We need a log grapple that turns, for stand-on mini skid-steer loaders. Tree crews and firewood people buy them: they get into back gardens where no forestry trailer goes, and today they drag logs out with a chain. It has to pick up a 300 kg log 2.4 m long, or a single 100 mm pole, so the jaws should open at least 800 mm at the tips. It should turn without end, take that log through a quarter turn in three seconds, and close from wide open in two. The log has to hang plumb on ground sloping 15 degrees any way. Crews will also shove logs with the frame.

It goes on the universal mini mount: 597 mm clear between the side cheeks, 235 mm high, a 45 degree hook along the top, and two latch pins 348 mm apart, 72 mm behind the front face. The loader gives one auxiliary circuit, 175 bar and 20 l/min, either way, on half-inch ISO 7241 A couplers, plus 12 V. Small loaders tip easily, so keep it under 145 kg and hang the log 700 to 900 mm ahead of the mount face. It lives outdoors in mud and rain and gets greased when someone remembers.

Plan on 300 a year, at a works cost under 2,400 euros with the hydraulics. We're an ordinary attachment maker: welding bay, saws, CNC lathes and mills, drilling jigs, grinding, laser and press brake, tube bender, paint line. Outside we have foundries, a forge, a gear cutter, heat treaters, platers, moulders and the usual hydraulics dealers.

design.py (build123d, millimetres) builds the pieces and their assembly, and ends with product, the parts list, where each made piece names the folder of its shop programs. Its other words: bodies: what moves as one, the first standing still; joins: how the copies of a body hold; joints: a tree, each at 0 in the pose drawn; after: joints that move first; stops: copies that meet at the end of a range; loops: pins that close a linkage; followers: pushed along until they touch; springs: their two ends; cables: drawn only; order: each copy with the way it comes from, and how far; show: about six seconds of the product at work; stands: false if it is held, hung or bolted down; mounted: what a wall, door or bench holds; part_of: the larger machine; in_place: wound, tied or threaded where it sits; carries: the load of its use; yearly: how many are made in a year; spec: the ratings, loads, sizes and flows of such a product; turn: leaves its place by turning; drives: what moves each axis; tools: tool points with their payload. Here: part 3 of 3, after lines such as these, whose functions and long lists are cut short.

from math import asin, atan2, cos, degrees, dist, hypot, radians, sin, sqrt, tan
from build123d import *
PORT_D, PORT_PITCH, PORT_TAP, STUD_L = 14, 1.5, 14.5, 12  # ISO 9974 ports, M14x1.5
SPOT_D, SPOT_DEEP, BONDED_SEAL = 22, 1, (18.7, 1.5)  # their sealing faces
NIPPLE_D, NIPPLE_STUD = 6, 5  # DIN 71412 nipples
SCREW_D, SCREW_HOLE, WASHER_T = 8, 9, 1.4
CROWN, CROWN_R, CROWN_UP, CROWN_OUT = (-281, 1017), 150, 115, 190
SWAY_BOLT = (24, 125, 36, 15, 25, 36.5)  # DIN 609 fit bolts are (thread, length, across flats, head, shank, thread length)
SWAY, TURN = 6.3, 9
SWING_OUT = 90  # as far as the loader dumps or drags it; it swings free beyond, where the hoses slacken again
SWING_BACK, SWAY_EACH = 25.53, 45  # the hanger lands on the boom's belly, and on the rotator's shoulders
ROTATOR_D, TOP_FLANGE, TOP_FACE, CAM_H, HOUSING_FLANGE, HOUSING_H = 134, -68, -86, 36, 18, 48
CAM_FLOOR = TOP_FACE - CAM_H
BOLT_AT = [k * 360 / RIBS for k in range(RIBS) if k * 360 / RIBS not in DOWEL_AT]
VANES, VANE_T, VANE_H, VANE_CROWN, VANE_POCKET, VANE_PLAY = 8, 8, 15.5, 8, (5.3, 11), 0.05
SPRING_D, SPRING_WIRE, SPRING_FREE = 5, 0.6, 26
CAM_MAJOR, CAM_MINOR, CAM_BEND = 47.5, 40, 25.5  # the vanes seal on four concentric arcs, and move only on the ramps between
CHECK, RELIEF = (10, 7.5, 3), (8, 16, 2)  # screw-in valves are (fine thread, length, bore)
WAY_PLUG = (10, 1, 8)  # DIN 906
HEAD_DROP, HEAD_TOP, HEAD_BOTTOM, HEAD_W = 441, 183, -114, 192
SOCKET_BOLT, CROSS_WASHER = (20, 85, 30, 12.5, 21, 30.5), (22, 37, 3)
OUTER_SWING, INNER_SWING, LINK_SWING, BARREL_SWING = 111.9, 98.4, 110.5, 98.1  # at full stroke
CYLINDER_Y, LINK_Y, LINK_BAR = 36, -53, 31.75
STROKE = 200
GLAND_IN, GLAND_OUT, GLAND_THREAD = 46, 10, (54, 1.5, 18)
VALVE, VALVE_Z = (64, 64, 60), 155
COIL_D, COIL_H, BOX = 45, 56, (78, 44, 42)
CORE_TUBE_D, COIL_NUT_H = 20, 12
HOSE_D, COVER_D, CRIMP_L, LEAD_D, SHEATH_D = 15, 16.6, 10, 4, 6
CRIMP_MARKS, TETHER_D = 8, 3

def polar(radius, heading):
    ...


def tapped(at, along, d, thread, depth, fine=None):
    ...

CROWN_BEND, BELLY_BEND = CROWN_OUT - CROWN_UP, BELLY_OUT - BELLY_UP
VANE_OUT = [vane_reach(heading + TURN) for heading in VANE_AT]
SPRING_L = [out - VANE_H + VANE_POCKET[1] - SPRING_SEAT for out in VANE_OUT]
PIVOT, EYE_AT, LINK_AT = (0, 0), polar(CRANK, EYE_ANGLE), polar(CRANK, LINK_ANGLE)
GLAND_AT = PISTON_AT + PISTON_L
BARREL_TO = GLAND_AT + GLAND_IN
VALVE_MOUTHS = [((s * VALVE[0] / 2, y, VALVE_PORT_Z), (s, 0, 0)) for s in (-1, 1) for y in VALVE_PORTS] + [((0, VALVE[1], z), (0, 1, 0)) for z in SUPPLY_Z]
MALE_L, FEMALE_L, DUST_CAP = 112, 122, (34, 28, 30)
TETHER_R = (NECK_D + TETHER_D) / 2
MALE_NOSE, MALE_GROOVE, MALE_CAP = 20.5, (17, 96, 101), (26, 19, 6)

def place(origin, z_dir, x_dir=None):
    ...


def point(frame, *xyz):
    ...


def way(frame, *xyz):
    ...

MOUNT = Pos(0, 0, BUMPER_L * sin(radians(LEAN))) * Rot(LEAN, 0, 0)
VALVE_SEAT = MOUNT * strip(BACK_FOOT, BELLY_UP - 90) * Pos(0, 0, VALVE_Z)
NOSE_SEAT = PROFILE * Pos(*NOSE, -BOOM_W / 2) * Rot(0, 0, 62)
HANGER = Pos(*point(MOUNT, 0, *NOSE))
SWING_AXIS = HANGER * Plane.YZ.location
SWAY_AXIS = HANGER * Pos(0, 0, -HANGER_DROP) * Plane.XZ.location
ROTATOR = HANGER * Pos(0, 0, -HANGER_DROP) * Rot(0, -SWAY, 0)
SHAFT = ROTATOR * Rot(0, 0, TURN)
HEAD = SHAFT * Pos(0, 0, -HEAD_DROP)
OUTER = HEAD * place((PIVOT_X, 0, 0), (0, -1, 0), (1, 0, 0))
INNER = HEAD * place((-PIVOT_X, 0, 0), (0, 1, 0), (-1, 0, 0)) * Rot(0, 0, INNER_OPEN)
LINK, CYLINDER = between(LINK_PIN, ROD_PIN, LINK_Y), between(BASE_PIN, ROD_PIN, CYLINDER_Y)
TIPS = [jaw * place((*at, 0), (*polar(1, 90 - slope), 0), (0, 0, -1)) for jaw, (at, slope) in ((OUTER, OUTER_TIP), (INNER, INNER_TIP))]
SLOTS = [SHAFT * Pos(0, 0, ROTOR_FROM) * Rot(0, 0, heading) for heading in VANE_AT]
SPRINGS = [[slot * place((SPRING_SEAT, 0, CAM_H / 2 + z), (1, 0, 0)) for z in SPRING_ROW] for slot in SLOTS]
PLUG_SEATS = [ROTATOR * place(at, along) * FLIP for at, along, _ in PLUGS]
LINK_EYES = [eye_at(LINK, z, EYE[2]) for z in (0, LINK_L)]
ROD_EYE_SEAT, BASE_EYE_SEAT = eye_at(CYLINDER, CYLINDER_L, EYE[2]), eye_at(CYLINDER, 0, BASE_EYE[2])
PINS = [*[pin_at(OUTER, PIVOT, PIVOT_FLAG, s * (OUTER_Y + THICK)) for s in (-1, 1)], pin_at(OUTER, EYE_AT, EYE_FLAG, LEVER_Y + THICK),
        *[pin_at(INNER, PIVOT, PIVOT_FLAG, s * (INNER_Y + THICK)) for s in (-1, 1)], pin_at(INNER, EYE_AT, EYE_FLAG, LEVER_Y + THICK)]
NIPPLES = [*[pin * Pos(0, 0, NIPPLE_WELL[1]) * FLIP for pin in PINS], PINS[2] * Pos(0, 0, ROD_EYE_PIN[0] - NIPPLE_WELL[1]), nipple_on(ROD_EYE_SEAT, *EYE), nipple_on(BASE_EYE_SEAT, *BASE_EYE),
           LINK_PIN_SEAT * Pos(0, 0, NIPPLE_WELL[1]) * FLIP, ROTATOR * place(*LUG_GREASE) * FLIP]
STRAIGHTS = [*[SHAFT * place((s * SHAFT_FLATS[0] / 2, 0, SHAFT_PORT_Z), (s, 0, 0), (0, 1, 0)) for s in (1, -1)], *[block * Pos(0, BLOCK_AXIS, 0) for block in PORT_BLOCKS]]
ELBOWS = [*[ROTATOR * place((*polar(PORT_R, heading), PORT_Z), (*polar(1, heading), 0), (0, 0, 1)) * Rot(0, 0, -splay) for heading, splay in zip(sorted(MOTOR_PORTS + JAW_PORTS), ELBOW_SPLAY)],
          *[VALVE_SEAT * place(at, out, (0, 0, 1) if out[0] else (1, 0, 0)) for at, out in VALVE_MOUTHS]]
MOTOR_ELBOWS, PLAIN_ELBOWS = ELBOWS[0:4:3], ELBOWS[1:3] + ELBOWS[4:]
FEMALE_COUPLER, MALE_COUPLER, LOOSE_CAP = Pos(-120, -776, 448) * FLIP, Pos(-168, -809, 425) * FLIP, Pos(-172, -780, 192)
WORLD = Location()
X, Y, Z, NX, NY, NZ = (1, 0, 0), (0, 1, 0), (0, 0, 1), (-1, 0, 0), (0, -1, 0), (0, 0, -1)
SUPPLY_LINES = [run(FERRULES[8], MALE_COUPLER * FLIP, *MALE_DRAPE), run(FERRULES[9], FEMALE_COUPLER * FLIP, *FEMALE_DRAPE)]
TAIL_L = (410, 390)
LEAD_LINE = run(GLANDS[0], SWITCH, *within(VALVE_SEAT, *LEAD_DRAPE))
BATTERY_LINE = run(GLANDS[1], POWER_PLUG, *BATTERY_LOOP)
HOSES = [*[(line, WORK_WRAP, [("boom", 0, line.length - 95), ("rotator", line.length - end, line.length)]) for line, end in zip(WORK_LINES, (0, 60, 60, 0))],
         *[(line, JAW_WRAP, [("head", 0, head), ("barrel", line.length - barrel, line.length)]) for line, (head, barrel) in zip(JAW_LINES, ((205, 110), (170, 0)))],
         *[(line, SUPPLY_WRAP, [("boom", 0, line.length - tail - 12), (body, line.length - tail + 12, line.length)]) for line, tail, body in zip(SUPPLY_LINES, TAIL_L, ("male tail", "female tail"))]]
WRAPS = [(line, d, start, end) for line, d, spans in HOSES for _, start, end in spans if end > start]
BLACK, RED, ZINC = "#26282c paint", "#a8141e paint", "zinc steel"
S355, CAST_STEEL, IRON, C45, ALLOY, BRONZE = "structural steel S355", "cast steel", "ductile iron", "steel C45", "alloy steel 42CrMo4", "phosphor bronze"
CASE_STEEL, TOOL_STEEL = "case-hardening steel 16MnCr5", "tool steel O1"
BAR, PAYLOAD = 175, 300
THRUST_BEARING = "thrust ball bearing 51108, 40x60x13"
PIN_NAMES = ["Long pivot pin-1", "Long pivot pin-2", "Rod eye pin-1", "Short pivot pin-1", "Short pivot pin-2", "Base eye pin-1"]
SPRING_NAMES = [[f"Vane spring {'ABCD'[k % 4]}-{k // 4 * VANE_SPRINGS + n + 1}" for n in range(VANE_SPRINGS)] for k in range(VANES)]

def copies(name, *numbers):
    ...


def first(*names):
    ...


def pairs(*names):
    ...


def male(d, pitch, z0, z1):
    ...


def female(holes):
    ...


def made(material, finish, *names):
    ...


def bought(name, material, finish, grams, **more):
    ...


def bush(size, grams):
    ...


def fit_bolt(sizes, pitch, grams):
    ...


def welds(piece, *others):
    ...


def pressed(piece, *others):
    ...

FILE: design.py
def put(names, frame=None, side=(0, 0, 1), travel=80):
    names = [names] if isinstance(names, str) else names
    return {"put": names, "from": way(frame, *side), "travel": travel} if frame is not None else {"put": names}


def stretched(*names):
    """Seals and split rings are stretched or folded into their grooves."""
    return {"put": list(names), "in_place": "opened"}


def group(name, *steps):
    return {"group": name, "steps": list(steps)}


def hinge(name, on, moves, frame, **more):
    return {"name": name, "type": "hinge", "on": on, "moves": moves, "at": point(frame, 0, 0, 0), "axis": way(frame, 0, 0, 1), **more}


def cable(line, d, spans=None, finish="black rubber", lift=0):
    through = []
    for body, start, end in spans or [("boom", 0, line.length)]:
        count = round((end - start) / (20 + d))
        for k in range(count + 1):
            share = min((start + k * (end - start) / max(count, 1)) / line.length, 1)
            through.append([body, list(line @ share + Vector(0, 0, lift)), list(line % share)])
    return {"d": d, "finish": finish, "through": through}


def tether(body, coupler, cap, heading):
    """Once round a coupler's neck, and on to its dust cap."""
    loop = [[body, point(coupler, *polar(TETHER_R, -turn), 78 + turn / 120), way(coupler, *polar(1, -turn - 90), 0)] for turn in range(180, 500, 45)]
    return {"d": TETHER_D, "finish": "#d0202a plastic", "through": [*loop, [body, point(coupler, -36, 0, 102), NZ], [body, cap, heading]]}


WRAP_NAMES = ["Motor hose wrap left", "Grip hose wrap left", "Grip end wrap left", "Grip hose wrap right", "Grip end wrap right", "Motor hose wrap right",
              "Shut hose wrap", "Barrel hose wrap", "Open hose wrap", "Male hose wrap", "Male tail wrap", "Female hose wrap", "Female tail wrap"]
UNSTOWED = {"male tail": 55, "female tail": 55}

product = {
    "name": "Rotary log grapple for a mini loader",
    "yearly": 300,
    "pieces": {
        **made(S355, BLACK, "Mount plate", "Mount cheek", "Bumper", "Cross beam", "Boom side", "Top strip", "Belly strip", "Back plate", "Nose tube", "Outer tine", "Inner tine", "Doubler",
               "Lever", "Flag lever", "Link lever", "Short lever", "Outer tube", "Inner tube", "Outer tip", "Inner tip", "Short spacer", "Long spacer", "Link spacer", "Rod eye"),
        **made(S355, RED, "Head side", "Head cap", "Head rib", "Socket", "Long boss", "Short boss", "Link bar", "Link eye", "Base eye", "Cylinder cap", "Port block"),
        **made(S355, ZINC, "Pin flag"),
        **made(ALLOY, ZINC, "Long pivot pin", "Short pivot pin", "Base eye pin", "Rod eye pin", "Link pin", "Swing pin"),
        **made(CAST_STEEL, BLACK, "Hanger", "Rotator top"),
        **made(CASE_STEEL, BLACK, "Cam ring"),
        **made(IRON, BLACK, "Rotator housing"),
        **made(IRON, "steel", "Piston"),
        **made(TOOL_STEEL, "steel", "Vane"),
        **made(ALLOY, "chrome", "Rotator shaft"),
        **made(C45, "chrome", "Piston rod"),
        "Barrel": {"folder": "barrel", "material": S355, "finish": RED, "threads": [{**male(*GLAND_THREAD[:2], BARREL_TO, BARREL_TO - GLAND_THREAD[2] - 1)[0], "male": False}]},
        "Gland": {"folder": "gland", "material": IRON, "finish": RED, "threads": male(*GLAND_THREAD[:2], GLAND_IN - GLAND_THREAD[2], GLAND_IN - 4)},
        "Nose bush": bush("25x28x30", 33),
        "Lug bush": bush("25x28x20", 22),
        "Pilot bush": bush("40x44x20", 46),
        **made(BRONZE, "bronze", "Guide bush", "Push ring"),
        "Long bush": bush("30x34x25", 44),
        "Short bush": bush("30x34x15", 26),
        "Thrust race": bought(THRUST_BEARING, "steel", "steel", 80),
        "Thrust washer": bought(THRUST_BEARING, "steel", "steel", 40),
        "Bearing shim": bought("shim ring 48x60x1, DIN 988", "steel", "steel", 8),
        "Shaft seal": bought("polyurethane rotary seal with NBR energiser, 40x47.5x3.2, 300 bar", "TPU", "#2060b0 plastic", 2),
        "Union seal": bought("double-acting polyurethane rotary seal with NBR energiser, 30x37.5x3.2, 300 bar", "TPU", "#2060b0 plastic", 1.5),
        "Piston seal": bought("double-acting polyurethane piston seal with NBR energiser, 50.8x39.8x4.2, 400 bar", "TPU", "#2060b0 plastic", 4),
        "Rod seal": bought("polyurethane U-cup rod seal 25x33x5.7, 400 bar", "TPU", "#2060b0 plastic", 2),
        "Back-up ring": bought("split back-up ring 45.8x50.8x1.2", "PTFE", "white plastic", 1, flexible=True),
        "Piston guide ring": bought("bronze-filled PTFE guide strip 1.5x9.5, 153 long", "PTFE", "#5a4a3a plastic", 6, flexible=True),
        "Rod guide ring": bought("bronze-filled PTFE guide strip 1.5x9.5, 81 long", "PTFE", "#5a4a3a plastic", 3, flexible=True),
        "Shaft wiper": bought("metal-cased dirt wiper 40x48x4 NBR", "rubber NBR", "black rubber", 4),
        "Window trim": bought("U-section rubber edging for 5 mm plate, 290 long", "rubber CR", "black rubber", 16),
        "Wiper": bought("metal-cased rod wiper 25x33x5 NBR", "rubber NBR", "black rubber", 3),
        **{name: {"bought": f"ORING {size}", "material": "rubber NBR"} for name, size in
           (("Face seal", "100x2"), ("Bore seal", "45x3"), ("Stud seal", "15.5x2"))},  # all static, 90 Shore A
        **{f"Vane spring {letter}": bought(f"compression spring, wire {SPRING_WIRE}, outer {SPRING_D}, 14 active coils, free length {SPRING_FREE}", "spring steel", "steel", 0.4)
           for letter in "ABCD"},  # one kind of spring, drawn at its four fitted lengths
        "Sway bolt": fit_bolt(SWAY_BOLT, 3, 585),
        "Cross bolt": fit_bolt(SOCKET_BOLT, 2.5, 290),
        "Cross washer": bought("plain washer 22x37x3, ISO 7091", "steel", ZINC, 16),
        "Washer": bought("heavy washer 17x40x6, DIN 7349", "steel", ZINC, 48),
        **{name: {"bought": size, "finish": ZINC} for name, size in (("Cross nut", "ISO7040 M20"), ("Sway nut", "ISO7040 M24"), ("Lock nut", "ISO7040 M16"),
                                                                     ("Keeper screw", "ISO4017 M8x16"), ("Clip screw", "ISO4762 M8x10"))},
        "Case screw": {"bought": "ISO4762 M8x55"},
        "Valve screw": {"bought": "ISO4762 M8x80"},
        "Weld nut": bought("hexagon weld nut M8, DIN 929", "mild steel S235", "steel", 6, threads=[{**male(SCREW_D, 1.25, 0, 6.5)[0], "male": False}]),
        **{name: bought("serrated conical lock washer 8.2x18x1.4, NF E 25-511", "spring steel", ZINC, 2) for name in ("Keeper washer", "Valve washer")},
        "Gallery plug": bought("ball expander sealing plug 7x7.5, 345 bar", "steel", "blackened steel", 2),
        "Check valve": bought("screw-in check valve M10x1, 7.5 long, 700 bar, 10 l/min", "steel", "steel", 4, threads=male(CHECK[0], 1, 0, CHECK[1])),
        "Relief valve": bought("screw-in relief valve M8x1, 16 long, set to 210 bar, 6 l/min", "steel", "steel", 5, threads=male(RELIEF[0], 1, 0, RELIEF[1])),
        "Way screw": bought("hexagon socket sealing screw M10x1, taper thread, DIN 906", "steel", "steel", 4, threads=male(*WAY_PLUG[:2], 0, -WAY_PLUG[2])),
        "Dowel": {"bought": "ISO2338 6x50"},
        "Roll pin": bought("spring pin 8x50, ISO 8752", "spring steel", "blackened steel", 12),
        "Nipple": bought("grease nipple M6, DIN 71412 A", "steel", ZINC, 3, threads=male(NIPPLE_D, 1, 0, -NIPPLE_STUD)),
        "Nose nipple": bought("brass grease nipple M6, DIN 71412 A", "brass", "brass", 3, threads=male(NIPPLE_D, 1, 0, -NIPPLE_STUD)),
        "Elbow end": bought("hose end DN6, 90 degree swivel, with M14x1.5 sealed stud", "steel", ZINC, 120, threads=male(PORT_D, PORT_PITCH, 0, -STUD_L)),
        "Restrictor elbow": bought("hose end DN6, 90 degree swivel, with M14x1.5 sealed stud and 1.1 mm orifice", "steel", ZINC, 122, threads=male(PORT_D, PORT_PITCH, 0, -STUD_L)),
        "Straight end": bought("hose end DN6, straight swivel, with M14x1.5 stud and bonded seal", "steel", ZINC, 120, threads=male(PORT_D, PORT_PITCH, 0, BONDED_SEAL[1] - STUD_L)),
        "Female coupler": bought("quick coupler 1/2 inch, ISO 7241 A, female, on a hose end", "steel", ZINC, 270),
        "Male coupler": bought("quick coupler 1/2 inch, ISO 7241 A, male, on a hose end", "steel", ZINC, 170),
        "Dust cap": bought("dust cap for a 1/2 inch female coupler, with tether", "rubber NBR", "#d0202a plastic", 16),
        "Male dust cap": bought("dust cap for a 1/2 inch male coupler, with tether", "rubber NBR", "#d0202a plastic", 9),
        "Valve block": bought("6/2 solenoid diverter valve, 50 l/min, 250 bar", "steel", ZINC, 1700, threads=[
            *female([tapped(at, -Vector(out), PORT_D, PORT_TAP, PORT_TAP) for at, out in VALVE_MOUTHS]),
            {"male": True, "d": CORE_TUBE_D, "pitch": 1, "from": [0, VALVE[1] / 2, VALVE[2] + COIL_H - 2], "to": [0, VALVE[1] / 2, VALVE[2] + COIL_H + COIL_NUT_H]}]),
        "Valve coil": bought("solenoid coil 12 V 30 W with terminal box", "PA6-GF30", "#303338 plastic", 500),
        "Coil nut": bought("coil nut M20x1", "steel", ZINC, 30, threads=[{**male(CORE_TUBE_D, 1, 0, COIL_NUT_H)[0], "male": False}]),
        **{name: bought(f"hydraulic hose DN6 2SC, 400 bar, bend radius 50: cover and spiral guard, {end - start:.0f} long", "rubber NBR", "black rubber", round(0.12 * (end - start)))
           for name, (*_, start, end) in zip(WRAP_NAMES, WRAPS)},
        "Coiled lead": bought("coiled lead, two cores of 0.75 mm2", "rubber CR", "black rubber", 110),
        "Thumb switch": bought("push switch 12 V 5 A, IP67", "PA6", "black plastic", 25),
        "Power plug": bought("keyed two-pole plug 12 V with 5 A fuse", "PA6", "black plastic", 8),
    },

    "bodies": {
        "boom": first("Mount plate"),
        "hanger": first("Hanger", "Swing pin", "Washer", "Lock nut", "Sway bolt", "Sway nut"),
        "rotator": [*first("Rotator top", "Pilot bush", "Push ring", "Clip screw", "Cam ring", "Rotator housing", "Shaft seal", "Shaft wiper", "Guide bush", "Bearing shim", "Thrust race"),
                    *pairs("Face seal", "Dowel", "Lug bush", "Check valve", "Relief valve", "Elbow end", "Restrictor elbow"), *copies("Union seal", 1, 2, 3), *copies("Gallery plug", 1, 2, 3, 4),
                    *copies("Case screw", *range(1, len(BOLT_AT) + 1)), "Nipple-11", *first("Grip end wrap left", "Grip end wrap right")],
        "head": [*first("Rotator shaft", "Thrust washer", "Cross bolt", "Socket", "Head cap"), *pairs("Way screw", "Head rib", "Head side", "Long boss", "Short boss", "Straight end", "Cross washer"),
                 *first("Cross nut", "Shut hose wrap", "Open hose wrap"), *copies("Long bush", 1, 2, 3, 4, 5, 6)],
        "outer jaw": [*first("Outer tube", "Outer tip", "Short spacer", "Long spacer", "Rod eye pin", "Flag lever"), *pairs("Lever", "Outer tine", "Doubler", "Long pivot pin"), "Nipple-7",
                      *[copy for name in ("Pin flag", "Keeper washer", "Keeper screw", "Nipple") for copy in copies(name, 1, 2, 3)]],
        "inner jaw": [*first("Inner tube", "Inner tip", "Short lever", "Link spacer", "Link pin", "Roll pin", "Base eye pin"), *pairs("Inner tine", "Short pivot pin"), "Link lever-1", "Flag lever-2", "Nipple-10",
                      *[copy for name in ("Pin flag", "Keeper washer", "Keeper screw", "Nipple") for copy in copies(name, 4, 5, 6)]],
        "link": ["Link bar-1", *pairs("Link eye"), *copies("Short bush", 1, 2, 3, 4)],
        "barrel": [*first("Barrel", "Base eye", "Cylinder cap", "Gland", "Bore seal", "Back-up ring", "Rod seal", "Wiper", "Barrel hose wrap"), *pairs("Port block", "Rod guide ring"),
                   *copies("Long bush", 7, 8), *copies("Straight end", 3, 4), "Nipple-9"],
        "rod": [*first("Piston rod", "Rod eye", "Piston", "Piston seal", "Stud seal"), *pairs("Piston guide ring"), *copies("Short bush", 5, 6), "Lock nut-2", "Nipple-8"],
        "male tail": first("Male coupler", "Male tail wrap", "Male dust cap"),
        "female tail": first("Female coupler", "Female tail wrap", "Dust cap"),
        **{f"vane {k}": [f"Vane-{k}"] for k in range(1, VANES + 1)},
    },
    "joins": [
        *welds("Mount plate-1", *pairs("Mount cheek", "Bumper", "Boom side"), *first("Cross beam", "Back plate")),
        *welds("Cross beam-1", *pairs("Bumper", "Boom side"), "Belly strip-1"),
        *[weld for side in pairs("Boom side") for weld in welds(side, *first("Top strip", "Belly strip", "Back plate", "Nose tube"))],
        *welds("Nose tube-1", *first("Top strip", "Belly strip")), *welds("Back plate-1", "Top strip-1", *pairs("Weld nut")),
        *welds("Head cap-1", "Socket-1", *pairs("Head rib", "Head side")),
        *[weld for k in (1, 2) for weld in welds(f"Head side-{k}", f"Long boss-{k}", f"Short boss-{k}") + welds(f"Outer tine-{k}", f"Doubler-{k}")],
        *welds("Outer tube-1", *pairs("Outer tine"), *pairs("Lever"), "Flag lever-1"),
        *welds("Inner tube-1", *pairs("Inner tine"), "Link lever-1", "Flag lever-2", "Short lever-1"),
        *welds("Outer tip-1", *pairs("Outer tine")), *welds("Inner tip-1", *pairs("Inner tine")),
        *welds("Lever-1", "Short spacer-1"), *welds("Lever-2", "Long spacer-1"), *welds("Link lever-1", "Link spacer-1"),
        *welds("Link bar-1", *pairs("Link eye")),
        *welds("Cylinder cap-1", *first("Base eye", "Barrel")), *welds("Barrel-1", *pairs("Port block")), *welds("Piston rod-1", "Rod eye-1"),
        *[weld for k, pin in enumerate(PIN_NAMES, 1) for weld in welds(pin, f"Pin flag-{k}")],
        *[[wrap, end, "crimp"] for wrap, end in zip(first(*WRAP_NAMES), [*copies("Elbow end", 3, 4, 1, 6, 2, 5), *copies("Straight end", 1, 3, 2), "Elbow end-7", "Male coupler-1", "Elbow end-8", "Female coupler-1"])],
        ["Coiled lead-1", "Valve coil-1", "press"],  # the cable gland's nut squeezes a rubber ring round it
        ["Gland-1", "Barrel-1", "glue"],  # thread locker, as on the case screws and the rotator's valves
        *[[screw, "Rotator shaft-1", "glue"] for screw in pairs("Way screw")],  # anaerobic thread sealant
        *pressed("Nose tube-1", *pairs("Nose bush")), *pressed("Rotator top-1", "Pilot bush-1", *pairs("Lug bush"), *copies("Gallery plug", 1, 2, 3, 4)),
        *pressed("Rotator housing-1", *first("Guide bush", "Shaft wiper")),
        *pressed("Female coupler-1", "Dust cap-1"), *pressed("Cam ring-1", *pairs("Dowel")), *pressed("Gland-1", "Wiper-1"),
        *pressed("Link spacer-1", "Roll pin-1"), *pressed("Link pin-1", "Roll pin-1"),
        *pressed("Long boss-1", *copies("Long bush", 1, 2)), *pressed("Long boss-2", *copies("Long bush", 3, 4)),
        *pressed("Short boss-1", "Long bush-5"), *pressed("Short boss-2", "Long bush-6"), *pressed("Base eye-1", *copies("Long bush", 7, 8)),
        *pressed("Link eye-1", *copies("Short bush", 1, 2)), *pressed("Link eye-2", *copies("Short bush", 3, 4)), *pressed("Rod eye-1", *copies("Short bush", 5, 6)),
    ],
    "joints": [
        # The hanger's two pins are free: the grapple's weight keeps it plumb once the loader lifts it.
        hinge("swing", "boom", "hanger", SWING_AXIS, range=[-SWING_OUT, SWING_BACK], holds_by="load", after=UNSTOWED),
        hinge("sway", "hanger", "rotator", SWAY_AXIS, range=[-SWAY_EACH - SWAY, SWAY_EACH - SWAY], holds_by="load", after=UNSTOWED),
        hinge("rotate", "rotator", "head", ROTATOR * Pos(0, 0, CAM_FLOOR), after=UNSTOWED),
        # The cylinder's two stops end the next four ranges.
        hinge("outer jaw", "head", "outer jaw", OUTER, range=[0, OUTER_SWING], after=UNSTOWED),
        hinge("inner jaw", "head", "inner jaw", INNER, range=[0, INNER_SWING], after=UNSTOWED),
        hinge("link", "inner jaw", "link", INNER * Pos(*LINK_AT, LINK_Y), range=[-LINK_SWING, 0], after=UNSTOWED),
        hinge("barrel", "inner jaw", "barrel", INNER * Pos(*EYE_AT, CYLINDER_Y), range=[-BARREL_SWING, 0], after=UNSTOWED),
        {"name": "grip", "type": "slide", "on": "barrel", "moves": "rod", "at": point(CYLINDER, 0, 0, GLAND_AT), "axis": way(CYLINDER, *NZ), "range": [0, STROKE], "after": UNSTOWED},
        *[hinge(name, "boom", name, place(line @ (1 - tail / line.length), X), range=[0, UNSTOWED[name]], slack=True, after=ahead)
          for name, line, tail, ahead in zip(UNSTOWED, SUPPLY_LINES, TAIL_L, ({"female tail": UNSTOWED["female tail"]}, {}))],
        *[{"name": f"vane {k}", "type": "slide", "on": "head", "moves": f"vane {k}", "at": point(slot, out, 0, CAM_H / 2), "axis": way(slot, *X), "range": [CAM_MINOR - out, CAM_MAJOR - out]}
          for k, (slot, out) in enumerate(zip(SLOTS, VANE_OUT), 1)],
    ],
    "loops": [{"between": [body, "outer jaw"], "at": point(OUTER, *EYE_AT, -y), "axis": way(OUTER, *Z)} for body, y in (("link", LINK_Y), ("rod", CYLINDER_Y))],
    "stops": [{"joint": "grip", "at": 0, "between": first("Piston", "Gland")}, {"joint": "grip", "at": STROKE, "between": first("Piston rod", "Cylinder cap")},
              {"joint": "swing", "at": SWING_BACK, "between": first("Hanger", "Belly strip")},
              *[{"joint": "sway", "at": s * SWAY_EACH - SWAY, "between": first("Hanger", "Rotator top")} for s in (-1, 1)]],
    "followers": [{"joint": f"vane {k}", "between": [f"Vane-{k}", "Cam ring-1"], "toward": 1} for k in range(1, VANES + 1)],  # oil under the vanes presses them out as well as the springs
    "springs": [{"copy": name, "from": ["head", point(at, 0, 0, 0)], "to": [f"vane {k}", point(at, 0, 0, length)]}
                for k, (names, row, length) in enumerate(zip(SPRING_NAMES, SPRINGS, SPRING_L), 1) for name, at in zip(names, row)],
    # Rated at 175 bar and peak at 210 bar from the loader. The motor's 318 N m come down to 220 by friction, leakage and the two orifices, which also limit its speed.
    # The oil that the diverter shuts in holds the jaws, and brakes the rotator; a log that overruns or strikes something turns it on against the relief valves, at 210 bar.
    "drives": [{"joint": "rotate", "by": first("Cam ring", "Rotator shaft"), "rated": 220, "peak": 255, "speed": 260},
               {"joint": "grip", "by": first("Barrel", "Piston rod"), "rated": 33000, "peak": 40000, "speed": 160}],
    "tools": [{"on": tine, "at": point(HEAD, 0, 0, HEAD_BOTTOM - 20), "payload_kg": PAYLOAD / 2} for tine in first("Outer tine", "Inner tine")],  # one log, half on each jaw
    # Oil: the loader's auxiliary circuit, 175 bar, 20 l/min, either way, through the two couplers to the diverter.
    #   Coil off: the diverter's outer ports, the rotator's inner ports, the union, the shaft and the two jaw hoses to the cylinder.
    #   Coil on: the diverter's inner ports, the restrictor elbows, the rotator's outer ports and two opposite motor ports; a check valve takes the same oil under the vanes,
    #   and from there a relief valve lets it into the other line once it is 210 bar above it.
    # 12 V, 2.5 A: the loader's battery, the fused plug, the red core, the terminal box, the coiled lead to the thumb switch and back, the coil, the black core.
    # There are no encoders, brakes or sensors; the loader's lever springs to neutral and stops both drives.
    "cables": [
        *[cable(line, HOSE_D, spans) for line, _, spans in HOSES],
        cable(LEAD_LINE, LEAD_D),
        cable(BATTERY_LINE, 2.5, finish="#d0202a plastic", lift=1.3),
        cable(BATTERY_LINE, 2.5, lift=-1.3),
        tether("male tail", MALE_COUPLER, point(LOOSE_CAP, 0, 0, MALE_CAP[2]), NZ),
        tether("female tail", FEMALE_COUPLER, point(FEMALE_COUPLER, -DUST_CAP[0] / 2, 0, FEMALE_L), X),
    ],
    "order": [
        put("Mount plate-1"), put("Mount cheek-1", MOUNT, NX), put("Mount cheek-2", MOUNT, X), put("Cross beam-1", MOUNT, NY), put("Bumper-1", MOUNT, NX), put("Bumper-2", MOUNT, X),
        group("back", put("Back plate-1"), put(pairs("Weld nut"), VALVE_SEAT, NY)),
        group("box", put("Belly strip-1"), put("Boom side-1", MOUNT, NX), put("Boom side-2", MOUNT, X), put("Top strip-1", MOUNT, (0, *polar(1, CROWN_UP + CROWN_BEND / 2 - 90)), 200),
              put("@back", VALVE_SEAT, Y), put("Nose tube-1", MOUNT, NY)),
        put("@box", MOUNT, Z, 200),
        put("Nose bush-1", NOSE_SEAT, NZ), put("Nose bush-2", NOSE_SEAT), put("Nose nipple-1", NOSE_SEAT, Y), stretched(*pairs("Window trim")),
        group("link", put("Link bar-1"), put("Link eye-1", LINK, NZ), put("Link eye-2", LINK),
              *[put(f"Short bush-{2 * k + n}", at, side) for k, at in enumerate(LINK_EYES) for n, side in ((1, NZ), (2, Z))]),
        group("inner jaw", put("Inner tube-1"), put("Link lever-1", INNER, Z, 160), put("Link spacer-1", INNER, NZ), put("Flag lever-2", INNER), put("Short lever-1", INNER, NZ),
              put("Inner tine-1", INNER, NZ), put("Inner tine-2", INNER), put("Inner tip-1", TIPS[1], NZ),
              put("@link", INNER, Y), put("Link pin-1", INNER, NZ, 150), put("Roll pin-1", INNER, Y), put("Nipple-10", INNER, NZ)),
        group("outer jaw", put("Outer tube-1"), put("Lever-2", OUTER, Z, 160), put("Long spacer-1", OUTER, NZ), put("Lever-1", OUTER, NZ), put("Short spacer-1", OUTER, Y), put("Flag lever-1", OUTER),
              put("Outer tine-1", OUTER, NZ), put("Outer tine-2", OUTER), put("Doubler-1", OUTER, NZ), put("Doubler-2", OUTER), put("Outer tip-1", TIPS[0], NZ)),
        group("gland", put("Gland-1"), stretched(*first("Back-up ring", "Rod seal"), *pairs("Rod guide ring")), stretched("Bore seal-1"), put("Wiper-1", CYLINDER)),
        group("piston", put("Piston-1"), stretched(*first("Stud seal", "Piston seal"), *pairs("Piston guide ring"))),
        group("rod", put("Piston rod-1"), put("Rod eye-1", CYLINDER), put("Short bush-5", ROD_EYE_SEAT, NZ), put("Short bush-6", ROD_EYE_SEAT), put("Nipple-8", NIPPLES[7]),
              put("@gland", CYLINDER, NZ, 150), put("@piston", CYLINDER, NZ), put("Lock nut-2", CYLINDER, NZ)),
        group("cylinder", put("Barrel-1"), put("Cylinder cap-1", CYLINDER, NZ), put("Base eye-1", CYLINDER, NZ), put(pairs("Port block"), CYLINDER, Y),
              put("Long bush-7", BASE_EYE_SEAT, NZ), put("Long bush-8", BASE_EYE_SEAT), put("Nipple-9", NIPPLES[8]), put("@rod", CYLINDER, Z, 150),
              put("Straight end-3", STRAIGHTS[2], Z, STUD_L + 2), put("Straight end-4", STRAIGHTS[3], Z, STUD_L + 2)),
        *[group(f"pin {k}", put(pin), put(f"Pin flag-{k}", at, NZ), put(f"Nipple-{k}", at, NZ)) for k, (pin, at) in enumerate(zip(PIN_NAMES, PINS), 1)],
        group("shaft", put("Rotator shaft-1"), put(pairs("Way screw"), SHAFT, Z, 20), put("Thrust washer-1", SHAFT, NZ, 150),
              *[put(name, slot, X) for k, slot in enumerate(SLOTS) for name in (SPRING_NAMES[k], f"Vane-{k + 1}")]),
        group("top", put("Rotator top-1"), *[put(f"Gallery plug-{k}", at, Z, 12) for k, at in enumerate(PLUG_SEATS, 1)], put("Lug bush-1", ROTATOR, NY), put("Lug bush-2", ROTATOR, NY),
              put("Nipple-11", NIPPLES[10], Z, 20), put(pairs("Check valve", "Relief valve"), ROTATOR, NZ), stretched(*copies("Union seal", 1, 2, 3)),
              put("Push ring-1", ROTATOR, NZ), put("Pilot bush-1", ROTATOR, NZ), put("Clip screw-1", ROTATOR)),
        group("rotator", put("Rotator housing-1"), put("Shaft wiper-1", ROTATOR, NZ), stretched("Shaft seal-1"), put("Guide bush-1", ROTATOR), put("Bearing shim-1", ROTATOR),
              put("Thrust race-1", ROTATOR), put("@shaft", ROTATOR, Z, 150),
              put("Face seal-1", ROTATOR, Z, 120), put("Cam ring-1", ROTATOR, Z, 120), put(pairs("Dowel"), ROTATOR), put("Face seal-2", ROTATOR), put("@top", ROTATOR),
              put(copies("Case screw", *range(1, len(BOLT_AT) + 1)), ROTATOR, NZ)),
        group("grapple", put("Head cap-1"), put("Head rib-1", HEAD, NX), put("Head rib-2", HEAD, X), put("Socket-1", HEAD), put("Head side-1", HEAD, NY), put("Head side-2", HEAD, Y),
              put(first("Long boss", "Short boss"), HEAD, NY), put(["Long boss-2", "Short boss-2"], HEAD, Y),
              put(copies("Long bush", 1, 4, 6), HEAD, Y), put(copies("Long bush", 2, 3, 5), HEAD, NY),
              put("@inner jaw", HEAD, NZ, 300), {**put("@outer jaw", HEAD, X, 300), "turn": {"at": point(OUTER, 0, 0, 0), "axis": way(OUTER, *Z), "angle": 60}},
              put("@cylinder", HEAD, NX, 700),
              *[put(f"@pin {k}", at, NZ, 200) for k, at in enumerate(PINS, 1)],
              *[put(f"Keeper {name}-{k}", at, NZ, 20) for k, at in enumerate(PINS, 1) for name in ("washer", "screw")], put("Nipple-7", NIPPLES[6], Z, 20),
              put("@rotator", HEAD), put("Cross washer-1", HEAD, X), put("Cross bolt-1", HEAD, X, 100), put("Cross washer-2", HEAD, NX), put("Cross nut-1", HEAD, NX),
              put("Hanger-1", HANGER), put("Sway bolt-1", HANGER, NY, 140), put("Sway nut-1", HANGER, Y)),
        put("@grapple", HANGER, NY, 150), put("Swing pin-1", HANGER, X, 160), put("Washer-1", HANGER, NX), put("Lock nut-1", HANGER, NX),
        put("Valve block-1", VALVE_SEAT, Y), put(pairs("Valve washer"), VALVE_SEAT, Y), put(pairs("Valve screw"), VALVE_SEAT, Y, 100), put("Valve coil-1", VALVE_SEAT), put("Coil nut-1", VALVE_SEAT, Z, 20),
        *[put(f"{name}-{k}", at, Z, 20) for name, places in (("Restrictor elbow", MOTOR_ELBOWS), ("Elbow end", PLAIN_ELBOWS)) for k, at in enumerate(places, 1)],
        *[put(f"Straight end-{k}", at) for k, at in enumerate(STRAIGHTS[:2], 1)],
        put(first("Female coupler", "Male coupler"), WORLD, Z), put("Dust cap-1", WORLD, NZ, 25), put("Male dust cap-1", WORLD, Y), put(first("Thumb switch", "Power plug"), VALVE_SEAT, Y),
        *[{"put": [name], "in_place": "threaded"} for name in first(*WRAP_NAMES, "Coiled lead")],
    ],
    "show": [{"move": {"sway": -SWAY, **UNSTOWED}, "seconds": 0.6}, {"move": {"rotate": 80}, "seconds": 1.2}, {"move": {"grip": STROKE}, "seconds": 1.5}, {"move": {"grip": 10}, "seconds": 1.5},
             {"move": {"rotate": 0, "swing": -12}, "seconds": 1.2}, {"move": {"swing": 0, "sway": 0, "grip": 0}, "seconds": 0.8}],
    "carries": [{"on": pairs("Outer tine", "Inner tine"), "newtons": 10 * PAYLOAD}],
    "stands": False,  # the loader holds it at work; parked, it rests on its bumpers and shut jaws
    "mounted": first("Mount plate"),
    "part_of": "mini skid-steer loader",
    "spec": {"grams": 130000,
             "volts": 12, "watts": 30,
             "loads": [{"in": copy, "bar": BAR} for copy in first("Barrel", "Cam ring")],
             "work": [{"drive": "grip", "by": "fluid", "out": "outer jaw", "travel": OUTER_SWING, "newtons": 500000, "rated": 27000}],
             "flows": [{"of": "hydraulic oil", "bar": BAR, "in": point(ELBOWS[port], 0, 0, -PORT_TAP), "out": point(STRAIGHTS[end], 0, 0, -STUD_L), "bore": 3} for port, end in ((1, 0), (2, 1))]},
}
